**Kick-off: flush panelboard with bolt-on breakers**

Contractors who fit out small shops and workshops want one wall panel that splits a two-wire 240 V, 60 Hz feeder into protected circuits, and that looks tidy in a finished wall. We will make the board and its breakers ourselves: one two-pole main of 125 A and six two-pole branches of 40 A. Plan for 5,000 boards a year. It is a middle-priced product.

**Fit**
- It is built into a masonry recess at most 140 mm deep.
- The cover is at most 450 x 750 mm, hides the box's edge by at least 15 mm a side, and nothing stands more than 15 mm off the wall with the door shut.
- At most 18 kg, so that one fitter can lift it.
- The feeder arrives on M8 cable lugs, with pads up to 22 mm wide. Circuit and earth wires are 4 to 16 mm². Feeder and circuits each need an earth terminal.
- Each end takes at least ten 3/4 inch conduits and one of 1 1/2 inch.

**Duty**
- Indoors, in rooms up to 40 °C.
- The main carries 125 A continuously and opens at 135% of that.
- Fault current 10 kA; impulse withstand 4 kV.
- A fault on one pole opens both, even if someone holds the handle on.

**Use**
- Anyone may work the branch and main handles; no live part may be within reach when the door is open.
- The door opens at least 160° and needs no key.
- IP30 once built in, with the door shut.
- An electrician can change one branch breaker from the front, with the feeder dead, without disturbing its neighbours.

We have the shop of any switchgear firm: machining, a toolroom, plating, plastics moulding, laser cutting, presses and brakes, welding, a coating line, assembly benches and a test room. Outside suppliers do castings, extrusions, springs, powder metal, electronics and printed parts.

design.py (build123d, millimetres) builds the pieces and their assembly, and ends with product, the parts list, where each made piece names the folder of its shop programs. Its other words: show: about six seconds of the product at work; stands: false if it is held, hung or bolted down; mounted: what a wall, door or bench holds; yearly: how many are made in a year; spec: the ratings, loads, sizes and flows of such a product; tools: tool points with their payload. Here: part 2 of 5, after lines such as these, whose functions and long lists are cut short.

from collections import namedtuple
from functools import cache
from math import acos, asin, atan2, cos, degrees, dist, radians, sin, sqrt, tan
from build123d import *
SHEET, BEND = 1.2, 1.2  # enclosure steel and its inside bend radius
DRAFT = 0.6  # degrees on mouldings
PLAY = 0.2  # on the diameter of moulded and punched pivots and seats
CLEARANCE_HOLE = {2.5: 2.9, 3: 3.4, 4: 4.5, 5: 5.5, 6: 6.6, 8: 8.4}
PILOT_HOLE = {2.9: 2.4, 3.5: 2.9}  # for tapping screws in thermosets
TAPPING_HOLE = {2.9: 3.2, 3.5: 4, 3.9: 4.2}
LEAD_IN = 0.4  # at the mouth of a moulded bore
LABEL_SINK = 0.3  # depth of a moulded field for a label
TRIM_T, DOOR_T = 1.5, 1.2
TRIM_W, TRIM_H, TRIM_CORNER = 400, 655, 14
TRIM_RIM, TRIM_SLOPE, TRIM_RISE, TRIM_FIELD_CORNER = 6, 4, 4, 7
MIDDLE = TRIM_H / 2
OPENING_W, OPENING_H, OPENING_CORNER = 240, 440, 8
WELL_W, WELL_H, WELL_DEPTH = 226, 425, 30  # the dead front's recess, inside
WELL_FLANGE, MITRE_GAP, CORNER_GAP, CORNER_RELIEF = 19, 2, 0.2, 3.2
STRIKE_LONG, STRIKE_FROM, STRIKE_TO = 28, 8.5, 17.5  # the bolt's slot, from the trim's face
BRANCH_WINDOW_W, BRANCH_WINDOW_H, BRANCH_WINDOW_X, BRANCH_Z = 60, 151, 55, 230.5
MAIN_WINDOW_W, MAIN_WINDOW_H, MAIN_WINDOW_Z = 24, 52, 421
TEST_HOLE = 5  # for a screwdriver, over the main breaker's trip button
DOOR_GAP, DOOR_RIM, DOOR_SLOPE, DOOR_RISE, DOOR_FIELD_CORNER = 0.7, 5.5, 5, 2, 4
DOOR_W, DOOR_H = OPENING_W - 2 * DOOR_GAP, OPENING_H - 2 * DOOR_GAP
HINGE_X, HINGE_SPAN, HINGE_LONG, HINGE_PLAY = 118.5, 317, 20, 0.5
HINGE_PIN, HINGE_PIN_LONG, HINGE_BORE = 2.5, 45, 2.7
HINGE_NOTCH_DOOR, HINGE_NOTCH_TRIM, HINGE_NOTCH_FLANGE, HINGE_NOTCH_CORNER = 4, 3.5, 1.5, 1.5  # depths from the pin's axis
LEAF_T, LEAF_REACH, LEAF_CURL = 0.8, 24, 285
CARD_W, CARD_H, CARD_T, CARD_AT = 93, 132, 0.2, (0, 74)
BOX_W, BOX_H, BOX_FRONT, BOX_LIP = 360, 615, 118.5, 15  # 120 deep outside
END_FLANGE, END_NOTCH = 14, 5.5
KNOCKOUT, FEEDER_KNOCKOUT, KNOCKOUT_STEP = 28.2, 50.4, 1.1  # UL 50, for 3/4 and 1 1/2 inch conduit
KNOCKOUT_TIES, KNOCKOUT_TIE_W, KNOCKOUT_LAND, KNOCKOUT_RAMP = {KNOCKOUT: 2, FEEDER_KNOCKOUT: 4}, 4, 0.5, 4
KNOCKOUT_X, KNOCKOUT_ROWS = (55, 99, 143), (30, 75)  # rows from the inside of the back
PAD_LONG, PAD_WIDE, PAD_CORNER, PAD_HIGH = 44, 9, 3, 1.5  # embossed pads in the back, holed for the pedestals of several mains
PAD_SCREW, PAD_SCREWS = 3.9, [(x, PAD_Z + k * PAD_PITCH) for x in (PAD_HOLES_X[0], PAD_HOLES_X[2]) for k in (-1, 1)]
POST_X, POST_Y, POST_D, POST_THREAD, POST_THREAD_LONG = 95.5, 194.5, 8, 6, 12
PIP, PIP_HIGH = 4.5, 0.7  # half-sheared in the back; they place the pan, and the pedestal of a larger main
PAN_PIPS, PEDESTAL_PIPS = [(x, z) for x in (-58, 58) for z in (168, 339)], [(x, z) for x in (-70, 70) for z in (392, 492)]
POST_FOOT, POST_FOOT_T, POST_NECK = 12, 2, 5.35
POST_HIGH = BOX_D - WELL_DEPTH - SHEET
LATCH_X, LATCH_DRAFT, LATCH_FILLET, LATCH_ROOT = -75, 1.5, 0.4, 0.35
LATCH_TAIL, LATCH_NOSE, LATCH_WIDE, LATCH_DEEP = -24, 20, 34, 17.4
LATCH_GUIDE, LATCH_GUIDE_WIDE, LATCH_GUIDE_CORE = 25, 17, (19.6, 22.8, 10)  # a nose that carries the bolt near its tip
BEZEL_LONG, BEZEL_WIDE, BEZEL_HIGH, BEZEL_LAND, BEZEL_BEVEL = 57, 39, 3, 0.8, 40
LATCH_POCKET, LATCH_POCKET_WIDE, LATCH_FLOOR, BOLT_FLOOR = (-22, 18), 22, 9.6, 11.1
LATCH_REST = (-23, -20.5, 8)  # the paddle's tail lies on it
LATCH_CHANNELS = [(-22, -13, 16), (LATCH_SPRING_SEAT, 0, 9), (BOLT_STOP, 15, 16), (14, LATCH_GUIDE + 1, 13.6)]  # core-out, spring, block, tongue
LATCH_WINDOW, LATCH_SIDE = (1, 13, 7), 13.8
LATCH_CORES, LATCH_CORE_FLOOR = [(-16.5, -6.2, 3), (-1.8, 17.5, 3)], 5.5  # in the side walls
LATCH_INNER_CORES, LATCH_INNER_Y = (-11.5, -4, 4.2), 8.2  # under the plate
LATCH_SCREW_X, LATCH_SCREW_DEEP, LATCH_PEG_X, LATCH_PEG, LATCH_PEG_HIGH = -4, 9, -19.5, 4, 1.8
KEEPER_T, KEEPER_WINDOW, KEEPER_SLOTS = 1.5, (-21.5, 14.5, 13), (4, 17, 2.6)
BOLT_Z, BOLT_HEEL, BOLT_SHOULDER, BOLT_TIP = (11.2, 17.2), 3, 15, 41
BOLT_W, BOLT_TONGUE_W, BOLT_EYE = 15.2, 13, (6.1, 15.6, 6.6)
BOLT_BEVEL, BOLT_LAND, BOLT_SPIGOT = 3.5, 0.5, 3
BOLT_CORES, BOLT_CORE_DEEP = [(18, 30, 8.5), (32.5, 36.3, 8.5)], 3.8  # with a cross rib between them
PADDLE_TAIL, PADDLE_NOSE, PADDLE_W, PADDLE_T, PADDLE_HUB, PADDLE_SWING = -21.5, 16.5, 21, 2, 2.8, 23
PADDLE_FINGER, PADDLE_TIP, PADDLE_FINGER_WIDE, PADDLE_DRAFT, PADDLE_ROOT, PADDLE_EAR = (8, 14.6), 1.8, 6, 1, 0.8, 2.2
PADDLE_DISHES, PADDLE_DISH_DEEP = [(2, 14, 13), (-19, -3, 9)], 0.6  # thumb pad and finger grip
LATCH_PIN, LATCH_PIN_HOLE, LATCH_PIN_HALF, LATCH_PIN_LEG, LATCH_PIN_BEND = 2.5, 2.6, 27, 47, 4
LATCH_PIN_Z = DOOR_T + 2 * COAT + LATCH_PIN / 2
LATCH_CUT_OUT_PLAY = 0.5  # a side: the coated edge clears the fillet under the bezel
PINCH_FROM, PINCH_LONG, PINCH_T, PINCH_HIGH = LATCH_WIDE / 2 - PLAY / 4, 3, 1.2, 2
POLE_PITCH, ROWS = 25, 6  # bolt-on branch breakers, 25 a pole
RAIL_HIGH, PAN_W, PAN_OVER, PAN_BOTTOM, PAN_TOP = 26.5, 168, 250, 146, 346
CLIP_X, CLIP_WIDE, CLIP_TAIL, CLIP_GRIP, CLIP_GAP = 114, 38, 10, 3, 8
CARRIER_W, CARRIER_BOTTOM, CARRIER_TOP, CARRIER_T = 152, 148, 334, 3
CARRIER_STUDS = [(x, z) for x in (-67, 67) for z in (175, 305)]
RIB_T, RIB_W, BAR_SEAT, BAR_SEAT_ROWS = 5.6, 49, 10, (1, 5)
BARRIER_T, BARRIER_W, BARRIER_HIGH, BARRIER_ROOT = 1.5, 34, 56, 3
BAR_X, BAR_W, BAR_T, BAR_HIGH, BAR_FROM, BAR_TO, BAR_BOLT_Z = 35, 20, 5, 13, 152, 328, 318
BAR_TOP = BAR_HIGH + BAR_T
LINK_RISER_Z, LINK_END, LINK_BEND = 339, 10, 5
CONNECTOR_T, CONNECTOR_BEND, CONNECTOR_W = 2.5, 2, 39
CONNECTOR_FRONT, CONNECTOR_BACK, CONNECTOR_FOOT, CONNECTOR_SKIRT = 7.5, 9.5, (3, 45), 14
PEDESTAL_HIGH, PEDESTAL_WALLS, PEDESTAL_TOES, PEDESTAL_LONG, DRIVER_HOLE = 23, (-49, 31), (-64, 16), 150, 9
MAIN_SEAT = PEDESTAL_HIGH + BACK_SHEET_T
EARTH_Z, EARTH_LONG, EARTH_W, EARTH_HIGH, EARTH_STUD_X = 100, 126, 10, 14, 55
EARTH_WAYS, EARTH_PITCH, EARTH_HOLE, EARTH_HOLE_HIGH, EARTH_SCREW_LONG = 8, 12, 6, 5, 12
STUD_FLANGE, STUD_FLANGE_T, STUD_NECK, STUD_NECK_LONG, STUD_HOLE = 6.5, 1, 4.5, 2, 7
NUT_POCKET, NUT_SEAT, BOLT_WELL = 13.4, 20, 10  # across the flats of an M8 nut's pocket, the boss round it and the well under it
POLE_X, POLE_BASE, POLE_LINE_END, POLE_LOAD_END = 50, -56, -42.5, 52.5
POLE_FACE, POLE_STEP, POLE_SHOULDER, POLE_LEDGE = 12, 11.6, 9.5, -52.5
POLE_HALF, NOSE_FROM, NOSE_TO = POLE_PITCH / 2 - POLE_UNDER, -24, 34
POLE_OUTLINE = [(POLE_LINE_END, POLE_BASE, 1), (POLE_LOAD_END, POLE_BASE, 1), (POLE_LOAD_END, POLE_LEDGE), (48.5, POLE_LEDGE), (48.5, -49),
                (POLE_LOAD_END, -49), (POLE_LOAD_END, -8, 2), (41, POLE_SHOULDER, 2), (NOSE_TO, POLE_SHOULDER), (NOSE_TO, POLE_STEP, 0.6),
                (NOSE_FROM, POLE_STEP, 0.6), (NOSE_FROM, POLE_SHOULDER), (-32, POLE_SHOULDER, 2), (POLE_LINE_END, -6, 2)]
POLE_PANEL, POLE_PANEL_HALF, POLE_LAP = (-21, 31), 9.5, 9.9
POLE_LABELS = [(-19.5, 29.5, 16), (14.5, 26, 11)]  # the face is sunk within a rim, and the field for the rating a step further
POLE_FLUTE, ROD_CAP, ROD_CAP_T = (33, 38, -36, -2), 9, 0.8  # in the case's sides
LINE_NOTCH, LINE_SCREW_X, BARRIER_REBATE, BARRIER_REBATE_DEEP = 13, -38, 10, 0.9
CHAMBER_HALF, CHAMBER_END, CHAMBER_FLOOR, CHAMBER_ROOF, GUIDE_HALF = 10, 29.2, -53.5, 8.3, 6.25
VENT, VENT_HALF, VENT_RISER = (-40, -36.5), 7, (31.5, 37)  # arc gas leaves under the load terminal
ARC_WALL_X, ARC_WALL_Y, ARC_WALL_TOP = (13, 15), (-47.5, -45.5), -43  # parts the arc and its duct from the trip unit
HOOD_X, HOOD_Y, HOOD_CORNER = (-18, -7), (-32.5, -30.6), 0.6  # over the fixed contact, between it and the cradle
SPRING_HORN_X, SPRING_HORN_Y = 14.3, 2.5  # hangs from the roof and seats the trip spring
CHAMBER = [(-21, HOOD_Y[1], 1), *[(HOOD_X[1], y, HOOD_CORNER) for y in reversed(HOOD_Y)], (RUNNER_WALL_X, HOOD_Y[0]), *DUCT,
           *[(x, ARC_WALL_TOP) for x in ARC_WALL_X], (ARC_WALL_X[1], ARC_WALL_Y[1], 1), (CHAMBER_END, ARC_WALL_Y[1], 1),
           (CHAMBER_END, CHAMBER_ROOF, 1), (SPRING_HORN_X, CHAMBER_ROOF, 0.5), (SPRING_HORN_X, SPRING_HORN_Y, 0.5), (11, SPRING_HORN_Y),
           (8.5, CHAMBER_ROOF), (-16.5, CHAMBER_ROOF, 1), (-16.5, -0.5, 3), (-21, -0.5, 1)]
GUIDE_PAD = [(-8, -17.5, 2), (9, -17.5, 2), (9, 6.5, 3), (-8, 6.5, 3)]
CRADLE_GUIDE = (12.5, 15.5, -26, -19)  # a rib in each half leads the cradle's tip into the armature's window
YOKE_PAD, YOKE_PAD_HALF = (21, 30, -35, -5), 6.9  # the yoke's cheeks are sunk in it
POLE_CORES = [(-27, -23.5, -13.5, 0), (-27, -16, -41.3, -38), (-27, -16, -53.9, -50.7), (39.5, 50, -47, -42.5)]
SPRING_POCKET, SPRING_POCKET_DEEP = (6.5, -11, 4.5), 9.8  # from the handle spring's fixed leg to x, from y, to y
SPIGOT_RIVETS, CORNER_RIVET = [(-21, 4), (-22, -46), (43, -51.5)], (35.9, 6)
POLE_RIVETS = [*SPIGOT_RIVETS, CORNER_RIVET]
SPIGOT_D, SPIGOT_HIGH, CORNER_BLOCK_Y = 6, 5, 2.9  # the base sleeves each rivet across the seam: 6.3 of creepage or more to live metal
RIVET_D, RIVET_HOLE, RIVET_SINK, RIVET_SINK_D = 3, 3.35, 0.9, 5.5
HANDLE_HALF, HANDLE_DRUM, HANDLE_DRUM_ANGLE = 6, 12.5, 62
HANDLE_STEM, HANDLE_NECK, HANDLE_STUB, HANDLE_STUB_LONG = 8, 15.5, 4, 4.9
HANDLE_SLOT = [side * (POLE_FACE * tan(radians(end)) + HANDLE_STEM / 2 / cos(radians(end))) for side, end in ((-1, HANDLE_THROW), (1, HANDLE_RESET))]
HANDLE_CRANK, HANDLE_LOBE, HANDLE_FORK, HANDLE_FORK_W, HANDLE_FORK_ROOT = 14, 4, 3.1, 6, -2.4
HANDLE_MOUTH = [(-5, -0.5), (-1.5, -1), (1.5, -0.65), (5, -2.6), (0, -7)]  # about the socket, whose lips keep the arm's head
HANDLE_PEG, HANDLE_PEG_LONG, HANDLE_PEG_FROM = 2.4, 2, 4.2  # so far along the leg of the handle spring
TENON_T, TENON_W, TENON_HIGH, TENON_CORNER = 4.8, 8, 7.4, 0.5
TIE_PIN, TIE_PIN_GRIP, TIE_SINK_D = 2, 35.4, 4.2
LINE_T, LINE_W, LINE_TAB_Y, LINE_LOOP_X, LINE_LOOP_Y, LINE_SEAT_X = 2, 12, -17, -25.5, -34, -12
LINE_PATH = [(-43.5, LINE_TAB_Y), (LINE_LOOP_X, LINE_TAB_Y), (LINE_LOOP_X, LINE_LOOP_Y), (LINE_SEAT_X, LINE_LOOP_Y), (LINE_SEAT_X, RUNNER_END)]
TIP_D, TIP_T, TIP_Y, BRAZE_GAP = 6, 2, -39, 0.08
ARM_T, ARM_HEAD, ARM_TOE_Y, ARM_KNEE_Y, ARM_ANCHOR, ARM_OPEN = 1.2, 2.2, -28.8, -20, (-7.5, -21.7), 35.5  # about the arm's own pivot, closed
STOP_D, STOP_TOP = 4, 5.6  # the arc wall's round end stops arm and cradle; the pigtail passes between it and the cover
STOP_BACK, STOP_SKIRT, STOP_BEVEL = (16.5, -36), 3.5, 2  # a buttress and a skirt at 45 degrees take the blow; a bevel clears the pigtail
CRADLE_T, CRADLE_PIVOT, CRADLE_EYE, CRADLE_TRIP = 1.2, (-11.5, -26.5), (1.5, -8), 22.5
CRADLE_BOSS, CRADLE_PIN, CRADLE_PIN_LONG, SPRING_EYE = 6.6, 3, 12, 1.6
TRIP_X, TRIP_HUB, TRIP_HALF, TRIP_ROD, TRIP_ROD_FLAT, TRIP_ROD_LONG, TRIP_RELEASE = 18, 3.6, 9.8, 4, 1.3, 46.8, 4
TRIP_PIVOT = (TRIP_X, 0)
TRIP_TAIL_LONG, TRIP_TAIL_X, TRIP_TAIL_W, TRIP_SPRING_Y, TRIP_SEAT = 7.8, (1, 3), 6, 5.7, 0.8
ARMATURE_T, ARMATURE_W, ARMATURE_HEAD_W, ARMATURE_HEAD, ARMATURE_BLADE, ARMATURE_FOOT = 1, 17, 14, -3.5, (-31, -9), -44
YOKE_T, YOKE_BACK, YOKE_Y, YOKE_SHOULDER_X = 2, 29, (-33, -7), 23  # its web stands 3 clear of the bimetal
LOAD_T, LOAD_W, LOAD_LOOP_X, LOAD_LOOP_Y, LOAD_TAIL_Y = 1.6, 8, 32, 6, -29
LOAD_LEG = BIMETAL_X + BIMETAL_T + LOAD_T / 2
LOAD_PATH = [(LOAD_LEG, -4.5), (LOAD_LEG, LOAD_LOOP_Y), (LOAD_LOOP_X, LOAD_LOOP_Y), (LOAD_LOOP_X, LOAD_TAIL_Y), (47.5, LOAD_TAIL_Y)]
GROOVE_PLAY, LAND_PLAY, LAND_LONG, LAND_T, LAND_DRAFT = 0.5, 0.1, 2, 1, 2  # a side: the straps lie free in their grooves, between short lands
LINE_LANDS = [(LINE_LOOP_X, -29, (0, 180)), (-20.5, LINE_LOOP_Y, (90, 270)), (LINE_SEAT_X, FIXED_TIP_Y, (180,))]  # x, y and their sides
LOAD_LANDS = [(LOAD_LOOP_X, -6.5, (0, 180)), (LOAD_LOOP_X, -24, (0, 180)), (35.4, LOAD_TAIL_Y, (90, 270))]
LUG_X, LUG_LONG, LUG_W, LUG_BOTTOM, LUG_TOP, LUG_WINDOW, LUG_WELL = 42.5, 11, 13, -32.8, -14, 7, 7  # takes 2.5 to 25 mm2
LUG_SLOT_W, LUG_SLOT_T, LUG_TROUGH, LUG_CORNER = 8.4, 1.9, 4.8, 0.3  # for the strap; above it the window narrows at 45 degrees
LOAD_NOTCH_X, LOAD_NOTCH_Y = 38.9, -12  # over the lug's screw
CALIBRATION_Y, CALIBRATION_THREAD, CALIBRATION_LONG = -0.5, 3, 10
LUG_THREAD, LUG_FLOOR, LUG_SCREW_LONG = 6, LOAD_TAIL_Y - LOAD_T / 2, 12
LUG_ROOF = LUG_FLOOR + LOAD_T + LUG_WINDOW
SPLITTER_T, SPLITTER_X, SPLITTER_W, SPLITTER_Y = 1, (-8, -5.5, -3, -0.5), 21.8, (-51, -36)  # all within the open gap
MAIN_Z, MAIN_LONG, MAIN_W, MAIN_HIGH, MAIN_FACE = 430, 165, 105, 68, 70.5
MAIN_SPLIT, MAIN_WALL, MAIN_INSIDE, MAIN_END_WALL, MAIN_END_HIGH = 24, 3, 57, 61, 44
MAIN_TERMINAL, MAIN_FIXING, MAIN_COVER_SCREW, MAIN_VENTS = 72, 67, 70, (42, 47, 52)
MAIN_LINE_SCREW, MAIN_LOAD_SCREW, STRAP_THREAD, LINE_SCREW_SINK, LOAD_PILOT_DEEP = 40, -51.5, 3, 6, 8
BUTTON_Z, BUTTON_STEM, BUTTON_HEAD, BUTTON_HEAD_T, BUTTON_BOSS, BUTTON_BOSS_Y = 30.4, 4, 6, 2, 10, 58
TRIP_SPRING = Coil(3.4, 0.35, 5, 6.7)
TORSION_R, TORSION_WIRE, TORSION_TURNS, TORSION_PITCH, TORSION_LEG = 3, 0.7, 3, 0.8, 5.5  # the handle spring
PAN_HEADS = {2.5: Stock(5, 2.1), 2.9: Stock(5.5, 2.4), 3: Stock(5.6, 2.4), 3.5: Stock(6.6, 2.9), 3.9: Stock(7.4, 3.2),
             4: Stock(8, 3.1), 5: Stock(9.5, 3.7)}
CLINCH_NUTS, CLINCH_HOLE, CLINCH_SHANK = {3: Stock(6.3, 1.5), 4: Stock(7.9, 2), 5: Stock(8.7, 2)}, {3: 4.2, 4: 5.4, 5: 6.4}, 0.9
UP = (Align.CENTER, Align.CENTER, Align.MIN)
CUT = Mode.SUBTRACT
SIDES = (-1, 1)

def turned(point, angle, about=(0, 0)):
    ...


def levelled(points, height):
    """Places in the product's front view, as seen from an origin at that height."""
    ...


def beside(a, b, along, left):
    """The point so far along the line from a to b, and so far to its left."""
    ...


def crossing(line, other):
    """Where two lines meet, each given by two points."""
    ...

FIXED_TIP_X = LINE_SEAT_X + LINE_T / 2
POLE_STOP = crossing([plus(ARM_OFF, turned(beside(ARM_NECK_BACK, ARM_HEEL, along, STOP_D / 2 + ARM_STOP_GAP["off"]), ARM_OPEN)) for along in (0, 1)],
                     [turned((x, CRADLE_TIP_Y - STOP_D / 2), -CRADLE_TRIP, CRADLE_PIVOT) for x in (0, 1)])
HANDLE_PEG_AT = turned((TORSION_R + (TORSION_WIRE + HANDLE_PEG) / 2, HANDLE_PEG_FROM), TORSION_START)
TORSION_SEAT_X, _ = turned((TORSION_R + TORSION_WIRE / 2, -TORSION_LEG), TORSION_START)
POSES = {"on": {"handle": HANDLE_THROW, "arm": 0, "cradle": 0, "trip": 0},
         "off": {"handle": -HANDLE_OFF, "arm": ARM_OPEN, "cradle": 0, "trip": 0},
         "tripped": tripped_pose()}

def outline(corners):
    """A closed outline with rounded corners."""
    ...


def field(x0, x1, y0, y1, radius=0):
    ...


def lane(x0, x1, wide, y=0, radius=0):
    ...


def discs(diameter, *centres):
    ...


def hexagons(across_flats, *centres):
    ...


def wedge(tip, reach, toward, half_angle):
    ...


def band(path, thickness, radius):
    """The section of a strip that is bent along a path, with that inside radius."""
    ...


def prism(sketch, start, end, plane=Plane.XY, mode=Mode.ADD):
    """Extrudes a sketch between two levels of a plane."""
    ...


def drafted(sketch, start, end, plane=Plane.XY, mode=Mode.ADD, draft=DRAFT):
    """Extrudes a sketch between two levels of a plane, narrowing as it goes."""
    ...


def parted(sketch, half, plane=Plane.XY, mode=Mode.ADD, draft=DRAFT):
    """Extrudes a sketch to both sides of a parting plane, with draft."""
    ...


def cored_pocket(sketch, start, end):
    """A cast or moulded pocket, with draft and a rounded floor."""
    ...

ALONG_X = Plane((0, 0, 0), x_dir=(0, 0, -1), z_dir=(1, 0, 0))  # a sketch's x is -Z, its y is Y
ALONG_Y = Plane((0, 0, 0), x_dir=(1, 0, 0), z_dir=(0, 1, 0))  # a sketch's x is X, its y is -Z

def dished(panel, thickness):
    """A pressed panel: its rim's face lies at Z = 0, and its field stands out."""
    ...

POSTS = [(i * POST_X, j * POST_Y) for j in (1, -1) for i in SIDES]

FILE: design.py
KNOCKOUTS = {KNOCKOUT: [(side * x, y) for side in SIDES for x in KNOCKOUT_X for y in KNOCKOUT_ROWS],
             FEEDER_KNOCKOUT: [(0, sum(KNOCKOUT_ROWS) / 2)]}


def knockout_punches():
    """The room that each slug leaves as it is sheared inward, all round but for its sloping ties."""
    spared = outline([(-KNOCKOUT_LAND, 0), (0, 0), (0, KNOCKOUT_STEP), (-KNOCKOUT_LAND - KNOCKOUT_RAMP, KNOCKOUT_STEP)])
    with BuildPart() as punches:
        for diameter, centres in KNOCKOUTS.items():
            with BuildPart(mode=Mode.PRIVATE) as punch:
                Cylinder(diameter / 2, KNOCKOUT_STEP, align=UP)
                for tie in PolarLocations(diameter / 2, KNOCKOUT_TIES[diameter]):
                    prism(spared, -KNOCKOUT_TIE_W / 2, KNOCKOUT_TIE_W / 2, Plane(tie * Plane.XZ.location), CUT)
            with Locations(*centres):
                add(punch.part)
    return punches.part


def make_end_wall():
    """Its outer face is Z = 0, Y runs from the box's back to its front, and four flanges point inward."""
    half, fold, t = BOX_W / 2 - SHEET, SHEET + BEND, SHEET / 2
    back_half, lip_half, side_top = half - END_NOTCH, BOX_W / 2 - BOX_LIP - CORNER_GAP, BOX_FRONT - fold
    with BuildPart() as wall:
        right = [(back_half, fold), (back_half, END_NOTCH), (half - fold, END_NOTCH), (half - fold, side_top)]
        prism(outline(right + [(-x, y) for x, y in reversed(right)]), 0, SHEET)
        for side in SIDES:
            prism(band([(side * back_half, t), (side * (half - t), t), (side * (half - t), END_FLANGE)], SHEET, BEND), -END_NOTCH, -side_top, Plane.XZ)
        prism(band([(END_NOTCH, t), (t, t), (t, END_FLANGE)], SHEET, BEND), -back_half, back_half, Plane.YZ)
        prism(band([(BOX_FRONT - END_NOTCH, t), (BOX_FRONT - t, t), (BOX_FRONT - t, BOX_LIP)], SHEET, BEND), -lip_half, lip_half, Plane.YZ)
        punches = knockout_punches()
        add(Pos(0, 0, SHEET) * punches)
        add(punches, mode=CUT)
    return wall.part


def make_post():
    """Plug-welded in a hole of the back; the dead front is drawn onto its shoulder."""
    with BuildPart() as post:
        Cylinder(POST_FOOT / 2, POST_FOOT_T, align=UP)
        prism(discs(POST_D, (0, 0)), -SHEET, POST_HIGH)
        Cylinder(POST_NECK / 2, POST_HIGH + SHEET, align=UP)
        prism(discs(POST_THREAD, (0, 0)), POST_HIGH + SHEET, POST_HIGH + POST_THREAD_LONG)
        chamfer(post.edges().group_by(Axis.Z)[-1], 0.6)
    return post.part


# ======== Cover and door

TRIM_PANEL = (TRIM_W, TRIM_H, TRIM_CORNER, TRIM_RIM, TRIM_SLOPE, TRIM_RISE, TRIM_FIELD_CORNER)
DOOR_PANEL = (DOOR_W, DOOR_H, OPENING_CORNER - DOOR_GAP, DOOR_RIM, DOOR_SLOPE, DOOR_RISE, DOOR_FIELD_CORNER)
HINGES_Y = [side * HINGE_SPAN / 2 for side in SIDES]


def trim_opening():
    with BuildSketch() as opening:
        RectangleRounded(OPENING_W, OPENING_H, OPENING_CORNER)
        with Locations(*[(HINGE_X, y) for y in HINGES_Y]):
            RectangleRounded(2 * HINGE_NOTCH_TRIM, HINGE_LONG + HINGE_PLAY, HINGE_NOTCH_CORNER)
    return opening.sketch


def make_trim():
    with BuildPart() as trim:
        add(dished(TRIM_PANEL, TRIM_T))
        prism(trim_opening(), 0, TRIM_RISE, mode=CUT)
    return trim.part


def make_dead_front():
    """A tray with mitred flanges that are spot-welded behind the trim; Z = 0 is the face of its floor."""
    t, fold, top = SHEET / 2, SHEET + BEND, WELL_DEPTH - TRIM_T
    mitre = MITRE_GAP / sqrt(2)
    with BuildPart() as tray:
        prism(lane(BEND - WELL_W / 2, WELL_W / 2 - BEND, WELL_H - 2 * BEND), -SHEET, 0)
        for turn in range(0, 360, 90):
            out, half = (WELL_H / 2, WELL_W / 2) if turn % 180 else (WELL_W / 2, WELL_H / 2)
            flat, section = Plane.XY.rotated((0, 0, turn)), Plane.XZ.rotated((0, 0, turn))
            prism(band([(out - 2 * fold, -t), (out + t, -t), (out + t, fold)], SHEET, BEND), BEND - half, half - BEND, section)
            prism(band([(out + t, fold), (out + t, top - t), (out + 2 * fold, top - t)], SHEET, BEND), CORNER_GAP - half, half - CORNER_GAP, section)
            ear = [(out + reach, half + reach - mitre) for reach in (fold, WELL_FLANGE)]
            prism(outline(ear + [(x, -y) for x, y in reversed(ear)]), top - SHEET, top, flat)
        with GridLocations(WELL_W + 2 * SHEET, WELL_H + 2 * SHEET, 2, 2):
            Box(2 * CORNER_RELIEF, 2 * CORNER_RELIEF, fold, mode=CUT)
        with BuildSketch():
            with Locations(*[(side * BRANCH_WINDOW_X, BRANCH_Z - MIDDLE) for side in SIDES]):
                Rectangle(BRANCH_WINDOW_W, BRANCH_WINDOW_H)
            with Locations((0, MAIN_WINDOW_Z - MIDDLE)):
                Rectangle(MAIN_WINDOW_W, MAIN_WINDOW_H)
            with Locations(*POSTS):
                Circle(CLEARANCE_HOLE[POST_THREAD] / 2)
            with Locations((BUTTON_Z, MAIN_Z + MAIN_LOAD_SCREW - MIDDLE)):
                Circle(TEST_HOLE / 2)
        extrude(amount=-SHEET, mode=CUT)
        prism(lane(-WELL_W / 2 - SHEET, -WELL_W / 2, STRIKE_LONG), WELL_DEPTH - STRIKE_TO, WELL_DEPTH - STRIKE_FROM, mode=CUT)
        for y in HINGES_Y:
            prism(lane(HINGE_X - HINGE_NOTCH_FLANGE, TRIM_W, HINGE_LONG + HINGE_PLAY, y), top - SHEET, top, mode=CUT)
    return tray.part


def latch_cut_out():
    return outline([(LATCH_X - x, y, radius) for x, y, radius in latch_plan(LATCH_CUT_OUT_PLAY)])


def make_door():
    with BuildPart() as door:
        add(dished(DOOR_PANEL, DOOR_T))
        prism(latch_cut_out(), 0, DOOR_RISE, mode=CUT)
        for y in HINGES_Y:
            prism(lane(HINGE_X - HINGE_NOTCH_DOOR, DOOR_W, HINGE_LONG + HINGE_PLAY, y, HINGE_NOTCH_CORNER), -DOOR_T, DOOR_RISE, mode=CUT)
    return door.part


def make_hinge_leaf():
    """Curled round the pin, which is the Z axis; its tail is spot-welded behind the trim."""
    middle, tail = (HINGE_BORE + LEAF_T) / 2, HINGE_PIN / 2 + TRIM_T + LEAF_T / 2
    with BuildPart() as leaf:
        with BuildSketch():
            Circle(HINGE_BORE / 2 + LEAF_T)
            Circle(HINGE_BORE / 2, mode=CUT)
            add(wedge((0, 0), HINGE_BORE, (360 - LEAF_CURL) / 2, (360 - LEAF_CURL) / 2), mode=CUT)
            add(band([(middle, 0), (middle, tail), (LEAF_REACH, tail)], LEAF_T, LEAF_T))
        extrude(amount=HINGE_LONG / 2, both=True)
    return leaf.part


def make_directory_card():
    with BuildPart() as card:
        prism(lane(-CARD_W / 2, CARD_W / 2, CARD_H, radius=1), 0, CARD_T)
    return card.part


# ======== Latch

def latch_pair(x):
    return [(x, side * LATCH_SIDE) for side in SIDES]


def latch_plan(play=0):
    """The outline of the housing's body and of its plate."""
    wide, narrow = LATCH_WIDE / 2 + play, LATCH_GUIDE_WIDE / 2 + play
    half = [(LATCH_TAIL - play, wide, 1.5), (LATCH_NOSE + play, wide, 1.5), (LATCH_NOSE + play, narrow, 1), (LATCH_GUIDE + play, narrow, 1)]
    return half + [(x, -y, radius) for x, y, radius in reversed(half)]


def latch_housing_casting():
    bezel = lane(-BEZEL_LONG / 2, BEZEL_LONG / 2, BEZEL_WIDE, radius=3.5)
    with BuildPart() as housing:
        drafted(outline(latch_plan()), 0, LATCH_DEEP, draft=1)
        prism(bezel, 0, -BEZEL_LAND)
        fillet(housing.faces().filter_by(Plane.XY).sort_by(Axis.Z)[1].inner_wires()[0].edges(), LATCH_ROOT)
        drafted(bezel, -BEZEL_LAND, -BEZEL_HIGH, draft=BEZEL_BEVEL)
        cored_pocket(lane(*LATCH_POCKET, LATCH_POCKET_WIDE, radius=1), -BEZEL_HIGH, LATCH_FLOOR)
        drafted(lane(*LATCH_REST, radius=0.6), LATCH_FLOOR, PADDLE_T - BEZEL_HIGH, draft=LATCH_DRAFT)
        for pocket in LATCH_CHANNELS:
            cored_pocket(lane(*pocket, radius=0.6), LATCH_DEEP, BOLT_FLOOR)
        for side in SIDES:
            for core_out in LATCH_CORES:
                cored_pocket(lane(*core_out, side * LATCH_SIDE, 1), LATCH_DEEP, LATCH_CORE_FLOOR)
            cored_pocket(lane(*LATCH_INNER_CORES, side * LATCH_INNER_Y, 1), LATCH_DEEP, BOLT_FLOOR)
        cored_pocket(lane(*LATCH_GUIDE_CORE, radius=1), BOLT_FLOOR, 0)
        prism(lane(*LATCH_WINDOW, radius=0.6), LATCH_FLOOR, BOLT_FLOOR, mode=CUT)
        drafted(discs(LATCH_PEG, *latch_pair(LATCH_PEG_X)), LATCH_DEEP, LATCH_DEEP + LATCH_PEG_HIGH, draft=3)
    return housing.part


def make_latch_housing():
    with BuildPart() as housing:
        add(latch_housing_casting())
        prism(discs(2.5, *latch_pair(LATCH_SCREW_X)), LATCH_DEEP - LATCH_SCREW_DEEP, LATCH_DEEP, mode=CUT)
        prism(discs(LATCH_PIN_HOLE, (0, LATCH_PIN_Z)), -LATCH_WIDE, LATCH_WIDE, Plane.XZ, CUT)
    return housing.part


def latch_paddle_casting():
    under = PADDLE_T - BEZEL_HIGH
    ears = [((0, LATCH_PIN_Z), PADDLE_HUB, PADDLE_EAR, side * (PADDLE_W - PADDLE_EAR) / 2) for side in SIDES]
    with BuildPart() as paddle:
        drafted(lane(PADDLE_TAIL, PADDLE_NOSE, PADDLE_W, radius=1), under, -BEZEL_HIGH, draft=3)
        for hollow in PADDLE_DISHES:
            drafted(lane(*hollow, radius=1.5), -BEZEL_HIGH, PADDLE_DISH_DEEP - BEZEL_HIGH, mode=CUT, draft=30)
        for (x, z), radius, wide, y in (*ears, (PADDLE_FINGER, PADDLE_TIP, PADDLE_FINGER_WIDE, 0)):
            root = radius + (z - under) * tan(radians(PADDLE_DRAFT))
            with BuildPart():
                flank = [(radius, z), (root, under, PADDLE_ROOT), (root + PADDLE_T, under), (root + PADDLE_T, -BEZEL_HIGH)]
                prism(outline([(x + side * reach, *rest) for side in SIDES for reach, *rest in flank[::side]]), -PADDLE_W, PADDLE_W, Plane.XZ)
                prism(discs(2 * radius, (x, z)), -PADDLE_W, PADDLE_W, Plane.XZ)
                drafted(lane(PADDLE_TAIL, PADDLE_NOSE, wide, y), under, LATCH_DEEP, mode=Mode.INTERSECT, draft=PADDLE_DRAFT)
    return paddle.part


def make_latch_paddle():
    """A rocker on the pin: a thumb on its pad swings the finger, which draws the bolt."""
    with BuildPart() as paddle:
        add(latch_paddle_casting())
        prism(discs(LATCH_PIN_HOLE, (0, LATCH_PIN_Z)), -LATCH_WIDE, LATCH_WIDE, Plane.XZ, CUT)
    return paddle.part


def make_latch_bolt():
    front, back = BOLT_Z
    middle = (front + back) / 2
    lead_in = [(BOLT_TIP, front + BOLT_LAND), (BOLT_TIP, back), (BOLT_TIP - BOLT_BEVEL, back)]  # steep, so that the door can be pushed shut
    with BuildPart() as bolt:
        drafted(lane(BOLT_HEEL, BOLT_SHOULDER, BOLT_W, radius=0.8), back, front, draft=LATCH_DRAFT)
        drafted(lane(BOLT_SHOULDER - 1, BOLT_TIP, BOLT_TONGUE_W, radius=0.8), back, front, draft=LATCH_DRAFT)
        drafted(lane(0, BOLT_HEEL + 0.5, BOLT_SPIGOT, radius=0.8), middle + BOLT_SPIGOT / 2, middle - BOLT_SPIGOT / 2, draft=LATCH_DRAFT)
        drafted(lane(*BOLT_EYE, radius=0.4), front, back, mode=CUT, draft=2 * PADDLE_DRAFT)
        for core_out in BOLT_CORES:
            cored_pocket(lane(*core_out, radius=0.8), back, back - BOLT_CORE_DEEP)
        prism(outline(lead_in), -LATCH_WIDE, LATCH_WIDE, Plane.XZ, CUT)
    return bolt.part


def make_latch_plate():
    with BuildPart() as plate:
        with BuildSketch():
            add(outline(latch_plan()))
            add(lane(*KEEPER_WINDOW, radius=1), mode=CUT)
            for side in SIDES:
                add(lane(*KEEPER_SLOTS, side * LATCH_SIDE, 1), mode=CUT)
            add(discs(LATCH_PEG + PLAY, *latch_pair(LATCH_PEG_X)), mode=CUT)
            add(discs(CLEARANCE_HOLE[2.5], *latch_pair(LATCH_SCREW_X)), mode=CUT)
        extrude(amount=KEEPER_T)
    return plate.part

def latch_pin_blank():
    with BuildPart() as pin:
        with BuildLine():
            FilletPolyline((0, LATCH_PIN_HALF), (0, -LATCH_PIN_HALF), (-LATCH_PIN_LEG, -LATCH_PIN_HALF), radius=LATCH_PIN_BEND)
        with BuildSketch(Plane.XZ.offset(-LATCH_PIN_HALF)):
            Circle(LATCH_PIN / 2)
        sweep()
    return pin.part


def make_latch_pin():
    """The paddle's pivot. It lies on the inside of the door and so holds the latch in; a pinch on each side of the housing keeps it."""
    with BuildPart() as pin:
        add(latch_pin_blank())
        for y in (side * (PINCH_FROM + PINCH_LONG / 2) for side in SIDES):
            prism(lane(-LATCH_PIN, LATCH_PIN, PINCH_LONG, y), 0, LATCH_PIN, mode=CUT)
            prism(lane(-PINCH_T / 2, PINCH_T / 2, PINCH_LONG, y), 0, PINCH_HIGH)
    return pin.part


# ======== Interior. Pan, carrier and bars have their origin level with the middle of the branch breakers.

ROWS_Y = [((ROWS - 1) / 2 - k) * POLE_PITCH for k in range(ROWS)]
BARRIERS_Y = [(ROWS / 2 - k) * POLE_PITCH for k in range(ROWS + 1)]
BREAKERS_Y = BARRIERS_Y[1::2]
ROW_PHASES = [(-1) ** k for k in range(ROWS)]  # the side whose bar feeds the row
BAR_SCREWS = [(side * BAR_X, BARRIERS_Y[k]) for side in SIDES for k in BAR_SEAT_ROWS]
PLATFORM_HIGH = RAIL_HIGH - POLE_BASE + LINE_TAB_Y - LINE_T / 2
EARTH_WAYS_X = [(k - (EARTH_WAYS - 1) / 2) * EARTH_PITCH for k in range(EARTH_WAYS)]

PAN_PATH = [(-PAN_OVER / 2, RAIL_HIGH - SHEET / 2), (-PAN_W / 2, RAIL_HIGH - SHEET / 2), (-PAN_W / 2, SHEET / 2),
            (PAN_W / 2, SHEET / 2), (PAN_W / 2, RAIL_HIGH - SHEET / 2), (PAN_OVER / 2, RAIL_HIGH - SHEET / 2)]
PEDESTAL_LEGS = [[(toe, PAD_HIGH + SHEET / 2), (wall, PAD_HIGH + SHEET / 2), (wall, PEDESTAL_HIGH - SHEET / 2)]
                 for toe, wall in zip(PEDESTAL_TOES, PEDESTAL_WALLS)]
PEDESTAL_PATH = PEDESTAL_LEGS[0] + PEDESTAL_LEGS[1][::-1]
CLIP_STOP, CLIP_TOP = POLE_X + POLE_LOAD_END - CLIP_X, POLE_LEDGE - POLE_BASE + SHEET / 2
CLIP_PATH = [(CLIP_TAIL, SHEET / 2), (CLIP_STOP + CLIP_TOP, SHEET / 2), (CLIP_STOP + SHEET / 2, CLIP_TOP), (CLIP_STOP - CLIP_GRIP, CLIP_TOP)]
LINK_RISE, LINK_REACH = MAIN_SEAT + MAIN_SPLIT - BAR_TOP, MAIN_Z - MAIN_TERMINAL - BAR_BOLT_Z
LINK_PATH = [(-LINK_END, BAR_T / 2), (LINK_RISER_Z - BAR_BOLT_Z, BAR_T / 2), (LINK_RISER_Z - BAR_BOLT_Z, LINK_RISE + BAR_T / 2),
             (LINK_REACH + LINK_END, LINK_RISE + BAR_T / 2)]


def make_mounting_pan():
    """Its two flanges are the rails on which the branch breakers' load ends are clipped."""
    with BuildPart() as pan:
        prism(band(PAN_PATH, SHEET, BEND), BRANCH_Z - PAN_TOP, BRANCH_Z - PAN_BOTTOM, Plane.XZ)
        prism(discs(CLINCH_HOLE[4], *[(side * CLIP_X, y) for side in SIDES for y in BREAKERS_Y]), 0, RAIL_HIGH, mode=CUT)
        prism(discs(PIP + PLAY, *levelled(PAN_PIPS, BRANCH_Z)), 0, SHEET, mode=CUT)
    return pan.part


def make_pedestal():
    """Its feet are screwed to the pads of the back; the right one is reached through its top."""
    with BuildPart() as pedestal:
        prism(band(PEDESTAL_PATH, SHEET, BEND), -PEDESTAL_LONG / 2, PEDESTAL_LONG / 2, Plane.XZ)
        prism(discs(CLINCH_HOLE[4], *[(0, side * MAIN_FIXING) for side in SIDES]), 0, PEDESTAL_HIGH, mode=CUT)
        prism(discs(TAPPING_HOLE[PAD_SCREW], *levelled(PAD_SCREWS, MAIN_Z)), PAD_HIGH, PAD_HIGH + SHEET, mode=CUT)
        prism(discs(DRIVER_HOLE, *levelled(PAD_SCREWS[2:], MAIN_Z)), PEDESTAL_HIGH - SHEET, PEDESTAL_HIGH, mode=CUT)
    return pedestal.part


def make_breaker_clip():
    """One finger for each pole's foot."""
    with BuildPart() as clip:
        prism(band(CLIP_PATH, SHEET, BEND), -CLIP_WIDE / 2, CLIP_WIDE / 2, Plane.XZ)
        prism(lane(2 * CLIP_STOP, CLIP_PATH[1][0] + BEND, CLIP_GAP, radius=0.6), 0, 2 * CLIP_TOP, mode=CUT)
        Hole(CLEARANCE_HOLE[4] / 2)
    return clip.part


def make_bus_carrier():
    """Insulates the bars from the pan; its ribs part the phases, carry the breakers and hold the barriers."""
    seat, rib = BAR_HIGH - SHEET, RAIL_HIGH - SHEET
    bolts = [(side * BAR_X, BAR_BOLT_Z - BRANCH_Z) for side in SIDES]
    with BuildPart() as carrier:
        drafted(field(-CARRIER_W / 2, CARRIER_W / 2, CARRIER_BOTTOM - BRANCH_Z, CARRIER_TOP - BRANCH_Z, 5), 0, CARRIER_T)
        for y in BARRIERS_Y:
            drafted(lane(-RIB_W / 2, RIB_W / 2, RIB_T, y, 1), CARRIER_T, rib)
            prism(lane(-BARRIER_W / 2 - PLAY, BARRIER_W / 2 + PLAY, BARRIER_T + PLAY, y), rib - BARRIER_ROOT, rib, mode=CUT)
        for x, y in BAR_SCREWS:
            drafted(lane(x - BAR_W / 2 - 1.5, x + BAR_W / 2 + 1.5, BAR_SEAT, y, 2), CARRIER_T, seat)
        prism(discs(PILOT_HOLE[3.5], *BAR_SCREWS), CARRIER_T, seat, mode=CUT)
        drafted(discs(NUT_SEAT, *bolts), CARRIER_T, seat)
        drafted(hexagons(NUT_POCKET, *bolts), seat, CARRIER_T, mode=CUT)
        prism(discs(STUD_HOLE, *levelled(CARRIER_STUDS, BRANCH_Z)), 0, CARRIER_T, mode=CUT)
    return carrier.part


def make_bus_bar():
    """Tapped M5 at every row, so that one bar serves either phase."""
    with BuildPart() as bar:
        with BuildSketch():
            add(field(-BAR_W / 2, BAR_W / 2, BAR_FROM - BRANCH_Z, BAR_TO - BRANCH_Z))
            add(discs(5, *[(0, y) for y in ROWS_Y]), mode=CUT)
            add(discs(TAPPING_HOLE[3.5], *[(0, BARRIERS_Y[k]) for k in BAR_SEAT_ROWS]), mode=CUT)
            add(discs(CLEARANCE_HOLE[8], (0, BAR_BOLT_Z - BRANCH_Z)), mode=CUT)
        extrude(amount=BAR_T)
    return bar.part


def make_main_link():
    with BuildPart() as link:
        prism(band(LINK_PATH, BAR_T, LINK_BEND), -BAR_W / 2, BAR_W / 2, Plane.YZ)
        with Locations((0, 0), (0, LINK_REACH)):
            Hole(CLEARANCE_HOLE[8] / 2)
    return link.part


CONNECTOR_HIGH, CONNECTOR_FOLD = PLATFORM_HIGH - BAR_TOP, CONNECTOR_T + CONNECTOR_BEND
PLATFORM_NUTS = [(side * (POLE_X + LINE_SCREW_X), 0) for side in SIDES]
CONNECTOR_UNDER = RAIL_HIGH - BAR_TOP - 1  # the riser passes under the breaker
CONNECTOR_RISER = [(CONNECTOR_FOOT[0], CONNECTOR_FOLD), (CONNECTOR_FOOT[1], CONNECTOR_FOLD), (CONNECTOR_FOOT[1], CONNECTOR_UNDER, 2),
                   (CONNECTOR_W / 2, CONNECTOR_UNDER, 2), (CONNECTOR_W / 2, CONNECTOR_HIGH - CONNECTOR_FOLD),
                   (-CONNECTOR_W / 2, CONNECTOR_HIGH - CONNECTOR_FOLD), (-CONNECTOR_W / 2, CONNECTOR_HIGH - CONNECTOR_SKIRT, 2),
                   (CONNECTOR_FOOT[0], CONNECTOR_UNDER, 2)]


def make_branch_connector():
    """Foot on one bar, riser, and a platform with two M5 clinch nuts for the line tabs of a left and a right pole."""
    t, riser = CONNECTOR_T / 2, CONNECTOR_BACK - CONNECTOR_T / 2
    with BuildPart() as connector:
        prism(outline(CONNECTOR_RISER), -CONNECTOR_BACK, CONNECTOR_T - CONNECTOR_BACK, Plane.XZ)
        prism(band([(-CONNECTOR_FRONT, t), (riser, t), (riser, CONNECTOR_FOLD + t)], CONNECTOR_T, CONNECTOR_BEND), *CONNECTOR_FOOT, Plane.YZ)
        platform = [(-CONNECTOR_FRONT, CONNECTOR_HIGH - t), (riser, CONNECTOR_HIGH - t), (riser, CONNECTOR_HIGH - CONNECTOR_FOLD - t)]
        prism(band(platform, CONNECTOR_T, CONNECTOR_BEND), -CONNECTOR_W / 2, CONNECTOR_W / 2, Plane.YZ)
        prism(discs(CLEARANCE_HOLE[5], (BAR_X, 0)), 0, CONNECTOR_T, mode=CUT)
        prism(discs(CLINCH_HOLE[5], *PLATFORM_NUTS), CONNECTOR_HIGH - CONNECTOR_T, CONNECTOR_HIGH, mode=CUT)
    return connector.part


def make_phase_barrier():
    with BuildPart() as barrier:
        half = BARRIER_W / 2
        prism(outline([(-half, 0), (half, 0), (half, BARRIER_HIGH, 3), (-half, BARRIER_HIGH, 3)]), -BARRIER_T / 2, BARRIER_T / 2)
    return barrier.part


def make_earth_bar():
    """Eight ways for earth wires to 16 mm2, each with an M5 screw."""
    with BuildPart() as bar:
        Box(EARTH_LONG, EARTH_W, EARTH_HIGH, align=UP)
        prism(discs(EARTH_HOLE, *[(x, EARTH_HOLE_HIGH) for x in EARTH_WAYS_X]), -EARTH_W, EARTH_W, Plane.XZ, CUT)
        prism(discs(5, *[(x, 0) for x in EARTH_WAYS_X]), EARTH_HOLE_HIGH, EARTH_HIGH, mode=CUT)
        prism(discs(STUD_HOLE, (-EARTH_STUD_X, 0), (EARTH_STUD_X, 0)), 0, EARTH_HIGH, mode=CUT)
    return bar.part


# ======== Branch breaker: two poles, riveted together, with one handle tie and one trip rod

def pole_block():
    """The outside of half a pole's case."""
    with BuildPart() as block:
        drafted(outline(POLE_OUTLINE), 0, POLE_HALF)
        drafted(field(*POLE_PANEL, POLE_SHOULDER, POLE_FACE), 0, POLE_PANEL_HALF)
    return block.part


def strap_groove(path, thickness):
    """The room for a bent strap, with play at its sides and at its end."""
    return band([*path[:-1], beside(path[-1], path[-2], -GROOVE_PLAY, 0)], thickness + 2 * GROOVE_PLAY, thickness - GROOVE_PLAY)


@cache
def pole_half():
    """Half of a pole's case, open at Z = 0."""
    seat_half = (TRIP_SPRING.outside + PLAY) / 2
    head, head_high = PAN_HEADS[CALIBRATION_THREAD]
    with BuildPart() as case:
        add(pole_block())
        # the mechanism's chamber, with the pads, boss and rib that guide it
        drafted(outline(CHAMBER), 0, CHAMBER_HALF, mode=CUT)
        drafted(discs(2 * HANDLE_DRUM + 3 * PLAY, (0, 0)), 0, GUIDE_HALF, mode=CUT)
        drafted(field(*HANDLE_SLOT, 0, 2 * POLE_FACE), 0, GUIDE_HALF, mode=CUT)
        drafted(outline(GUIDE_PAD), CHAMBER_HALF, GUIDE_HALF)
        for core_out in POLE_CORES:
            drafted(field(*core_out, 1.5), 0, CHAMBER_HALF, mode=CUT)
        drafted(field(TORSION_SEAT_X, *SPRING_POCKET, 1), SPRING_POCKET_DEEP, 0, mode=CUT, draft=-DRAFT)
        for guide in (discs(CRADLE_BOSS, CRADLE_PIVOT), field(*CRADLE_GUIDE, 1)):
            drafted(guide, CHAMBER_HALF, CRADLE_T / 2 + PLAY)
        prism(lane(SPRING_HORN_X - TRIP_SEAT, TRIP_X, 2 * seat_half, TRIP_SPRING_Y), 0, seat_half, mode=CUT)
        drafted(field(*YOKE_PAD, 0.5), CHAMBER_HALF, YOKE_PAD_HALF)
        prism(yoke_cheek(YOKE_BACK, PLAY / 2), 0, (ARMATURE_W + PLAY) / 2, mode=CUT)
        for x in SPLITTER_X:
            prism(field(x - PLAY / 2, x + SPLITTER_T + PLAY / 2, *SPLITTER_Y), 0, (SPLITTER_W + PLAY) / 2, mode=CUT)
        drafted(field(VENT_RISER[1] - 1, POLE_LOAD_END + 1, *VENT), 0, VENT_HALF, mode=CUT)
        # line end: a notch over the branch connector, and a rebate for the phase barrier
        drafted(lane(POLE_LINE_END - 1, POLE_LINE_END + LINE_NOTCH, -3 * POLE_BASE), 0, CHAMBER_HALF, mode=CUT)
        prism(lane(POLE_LINE_END - 1, POLE_LINE_END + BARRIER_REBATE, -3 * POLE_BASE), POLE_HALF - BARRIER_REBATE_DEEP, POLE_HALF, mode=CUT)
        drafted(strap_groove(LINE_PATH, LINE_T), 0, LINE_W / 2 + PLAY, mode=CUT)
        drafted(field(HOOD_X[0], FIXED_TIP_X + TIP_T, LINE_LOOP_Y - LINE_T / 2, HOOD_Y[0]), 0, LINE_W / 2 + PLAY, mode=CUT)
        # load end: strap, lug, screw well, calibration screw with its captive head, and wire mouth
        drafted(strap_groove(LOAD_PATH, LOAD_T), 0, LOAD_W / 2 + PLAY, mode=CUT)
        drafted(field(LUG_X - LUG_LONG / 2 - PLAY, LUG_X + LUG_LONG / 2 + PLAY, LUG_BOTTOM - PLAY, LUG_TOP + PLAY), 0, (LUG_W + PLAY) / 2, mode=CUT)
        drafted(field(LOAD_NOTCH_X, 2 * POLE_LOAD_END, LOAD_NOTCH_Y, 2 * POLE_FACE), 0, CHAMBER_HALF, mode=CUT)
        prism(discs(LUG_WELL, (LUG_X, 0)), LUG_TOP, POLE_FACE, ALONG_Y, CUT)
        prism(discs(CALIBRATION_THREAD + 4 * PLAY, (0, CALIBRATION_Y)), LOAD_LEG, LUG_X, ALONG_X, CUT)
        head_pocket = lane(LOAD_LOOP_X, LOAD_LOOP_X + LOAD_T / 2 + head_high + PLAY, 2 * (CORNER_BLOCK_Y - CALIBRATION_Y), CALIBRATION_Y)
        drafted(head_pocket, 0, head / 2 + 2 * PLAY, mode=CUT)
        drafted(field(LUG_X, POLE_LOAD_END + 1, LUG_FLOOR + LOAD_T, LUG_ROOF), 0, LUG_SLOT_W / 2, mode=CUT)
        # pivots and rivets
        for bore, centre, mouth, floor in ((HANDLE_STUB + PLAY, (0, 0), SPRING_POCKET_DEEP, HANDLE_HALF + HANDLE_STUB_LONG + PLAY),
                                           (CRADLE_PIN + PLAY / 2, CRADLE_PIVOT, CRADLE_T / 2 + PLAY, (CRADLE_PIN_LONG + PLAY) / 2),
                                           (TRIP_ROD + PLAY, TRIP_PIVOT, CHAMBER_HALF, POLE_HALF)):
            prism(discs(bore, centre), 0, floor, mode=CUT)
            drafted(discs(bore + LEAD_IN, centre), mouth, mouth + LEAD_IN, mode=CUT, draft=30)
        drafted(discs(RIVET_HOLE, *POLE_RIVETS), 0, POLE_HALF, mode=CUT)
        prism(discs(RIVET_SINK_D, *POLE_RIVETS), POLE_HALF - RIVET_SINK, POLE_HALF, mode=CUT)
        prism(discs(ROD_CAP + PLAY, TRIP_PIVOT), POLE_HALF - RIVET_SINK, POLE_HALF, mode=CUT)
        prism(field(*POLE_FLUTE, 1.5), POLE_HALF - RIVET_SINK, POLE_HALF, mode=CUT)
    return case.part


def arm_stop():
    """A wedge on a skirt, whose flanks run from the arc wall and from the buttress into the round nose."""
    feet = [(ARC_WALL_X[0], ARC_WALL_TOP), STOP_BACK]
    flanks = [(foot, turned(POLE_STOP, side * degrees(asin(STOP_D / 2 / dist(foot, POLE_STOP))), foot)) for foot, side in zip(feet, (1, -1))]
    wedge = outline([feet[0], (*crossing(*flanks), STOP_D / 2), (*STOP_BACK, 1), (STOP_BACK[0], ARC_WALL_TOP)])
    with BuildPart() as stop:
        drafted(wedge, 0, STOP_TOP)
        split(bisect_by=Plane((*STOP_BACK, STOP_TOP - STOP_BEVEL), z_dir=(1, 0, 1)), keep=Keep.BOTTOM)
        drafted(wedge, 0, -CHAMBER_HALF, draft=-DRAFT)
        drafted(wedge, STOP_SKIRT - CHAMBER_HALF, -CHAMBER_HALF, draft=-45)
        drafted(field(ARC_WALL_X[1], STOP_BACK[0], ARC_WALL_Y[1], ARC_WALL_TOP), 0, -CHAMBER_HALF, draft=-DRAFT)
    return stop.part


def make_pole_base():
    """Its face laps over the cover, so that no seam opens toward the user; the hood and the rivets' sleeves cross the seam too."""
    with BuildPart() as case:
        mirror(pole_half(), about=Plane.XY)
        for slot, panel, nose in zip(HANDLE_SLOT, POLE_PANEL, (NOSE_FROM, NOSE_TO)):
            lap = [(slot, POLE_LAP), (nose, POLE_LAP), (nose, POLE_STEP, 0.6), (panel, POLE_STEP), (panel, POLE_FACE), (slot, POLE_FACE)]
            drafted(outline(lap), 0, POLE_PANEL_HALF)
        for step, label in enumerate(POLE_LABELS, 1):
            prism(lane(*label, radius=0.5), POLE_FACE - step * LABEL_SINK, POLE_FACE, ALONG_Y, CUT)
        add(arm_stop())
        # the hood, and a web that ties it to the cradle's boss
        drafted(field(*HOOD_X, *HOOD_Y, HOOD_CORNER), 0, POLE_PANEL_HALF)
        web = Pos(*CRADLE_PIVOT) * lane(-CRADLE_BOSS / 3, CRADLE_BOSS / 3, CRADLE_BOSS / 3, -CRADLE_BOSS / 2)
        drafted(web, -CHAMBER_HALF, -CRADLE_T / 2 - PLAY)
        # three rivets pass through spigots, and the one beside the load strap through a block that fills the cover's corner
        drafted(discs(SPIGOT_D, *SPIGOT_RIVETS), 0, SPIGOT_HIGH)
        with BuildSketch(mode=Mode.PRIVATE) as corner:
            add(field(LOAD_LOOP_X, LOAD_NOTCH_X, CORNER_BLOCK_Y, POLE_FACE))
            add(outline(POLE_OUTLINE), mode=Mode.INTERSECT)
            add(strap_groove(LOAD_PATH, LOAD_T), mode=CUT)
        drafted(corner.sketch, 0, POLE_PANEL_HALF)
        drafted(discs(RIVET_HOLE, *POLE_RIVETS), 0, POLE_HALF, mode=CUT, draft=-DRAFT)
        # lands that taper toward the seam lead the straps in and place them; the cover's grooves have none
        for lands, thickness, wide in ((LINE_LANDS, LINE_T, LINE_W), (LOAD_LANDS, LOAD_T, LOAD_W)):
            land = Pos(thickness / 2 + LAND_PLAY, 0) * lane(0, LAND_T, LAND_LONG)
            for place in (flat((x, y), turn) for x, y, turns in lands for turn in turns):
                drafted(place * land, -wide / 2 - PLAY, 0, draft=LAND_DRAFT)
    return case.part


def make_pole_cover():
    with BuildPart() as case:
        add(pole_half())
        drafted(field(POLE_LINE_END, POLE_LOAD_END, POLE_LAP, 2 * POLE_FACE), 0, POLE_PANEL_HALF, mode=CUT)
        drafted(field(*HANDLE_SLOT, POLE_SHOULDER, POLE_STEP - PLAY), POLE_PANEL_HALF, GUIDE_HALF)
        # room for the base's hood, spigots and corner block
        drafted(field(HOOD_X[0] - PLAY, HOOD_X[1] + PLAY, HOOD_Y[0] - 2 * PLAY, HOOD_Y[1] + 2 * PLAY), CHAMBER_HALF, 0, mode=CUT, draft=-DRAFT)
        drafted(discs(SPIGOT_D + 2 * PLAY, *SPIGOT_RIVETS), 0, SPIGOT_HIGH + PLAY, mode=CUT)
        drafted(field(LOAD_LOOP_X - PLAY, POLE_LOAD_END, CORNER_BLOCK_Y - PLAY, POLE_FACE), 0, POLE_PANEL_HALF, mode=CUT)
    return case.part


def make_pole_handle():
    """Drum and stem above the pivot; below it a fork with two sockets in which the contact arm rocks."""
    socket, fork_end = (0, -HANDLE_CRANK), -HANDLE_CRANK - HANDLE_LOBE
    with BuildPart() as handle:
        with BuildSketch(mode=Mode.PRIVATE) as side:
            Circle(HANDLE_DRUM)
            add(wedge((0, 0), HANDLE_DRUM, 90, HANDLE_DRUM_ANGLE), mode=Mode.INTERSECT)
            add(field(-HANDLE_STEM / 2, HANDLE_STEM / 2, HANDLE_DRUM / 2, HANDLE_NECK))
            add(field(-HANDLE_FORK_W / 2, HANDLE_FORK_W / 2, -HANDLE_CRANK, HANDLE_DRUM / 2))
            add(discs(2 * HANDLE_LOBE, socket))
        parted(side.sketch, HANDLE_HALF)
        with BuildPart() as tenon:
            parted(field(-TENON_T / 2, TENON_T / 2, HANDLE_DRUM, HANDLE_NECK + TENON_HIGH, 2 * TENON_CORNER), TENON_W / 2)
            fillet(tenon.edges().group_by(Axis.Z)[0] + tenon.edges().group_by(Axis.Z)[-1], TENON_CORNER)
        for end in SIDES:
            drafted(discs(HANDLE_STUB, (0, 0)), end * (HANDLE_HALF + HANDLE_STUB_LONG), end * HANDLE_HALF, draft=-DRAFT)
        drafted(discs(HANDLE_PEG, HANDLE_PEG_AT), -HANDLE_HALF, -HANDLE_HALF - HANDLE_PEG_LONG)
        prism(discs(TIE_PIN + PLAY, (0, HANDLE_NECK + TENON_HIGH / 2)), -HANDLE_HALF, HANDLE_HALF, mode=CUT)
        prism(discs(2 * ARM_HEAD + PLAY, socket), -HANDLE_HALF, HANDLE_HALF, mode=CUT)
        prism(Pos(*socket) * outline(HANDLE_MOUTH), -HANDLE_HALF, HANDLE_HALF, mode=CUT)
        drafted(lane(-HANDLE_DRUM, HANDLE_DRUM, 2 * HANDLE_FORK), fork_end, HANDLE_FORK_ROOT, ALONG_Y, CUT)
    return handle.part


@cache
def make_handle_spring(state):
    """Sits round the handle's stub. It is weaker than the latched toggle, but turns a tripped pole's handle toward the middle."""
    turns = TORSION_TURNS + POSES[state]["handle"] / 360
    with BuildPart() as spring:
        with BuildLine() as path:
            coil = Helix(TORSION_PITCH, turns * TORSION_PITCH, TORSION_R)
            Line(coil @ 0 - coil % 0 * TORSION_LEG, coil @ 0)
            Line(coil @ 1, coil @ 1 + coil % 1 * TORSION_LEG)
        with BuildSketch(Plane(path.wire() @ 0, z_dir=path.wire() % 0)):
            Circle(TORSION_WIRE / 2)
        sweep(path=path.wire())
    return spring.part
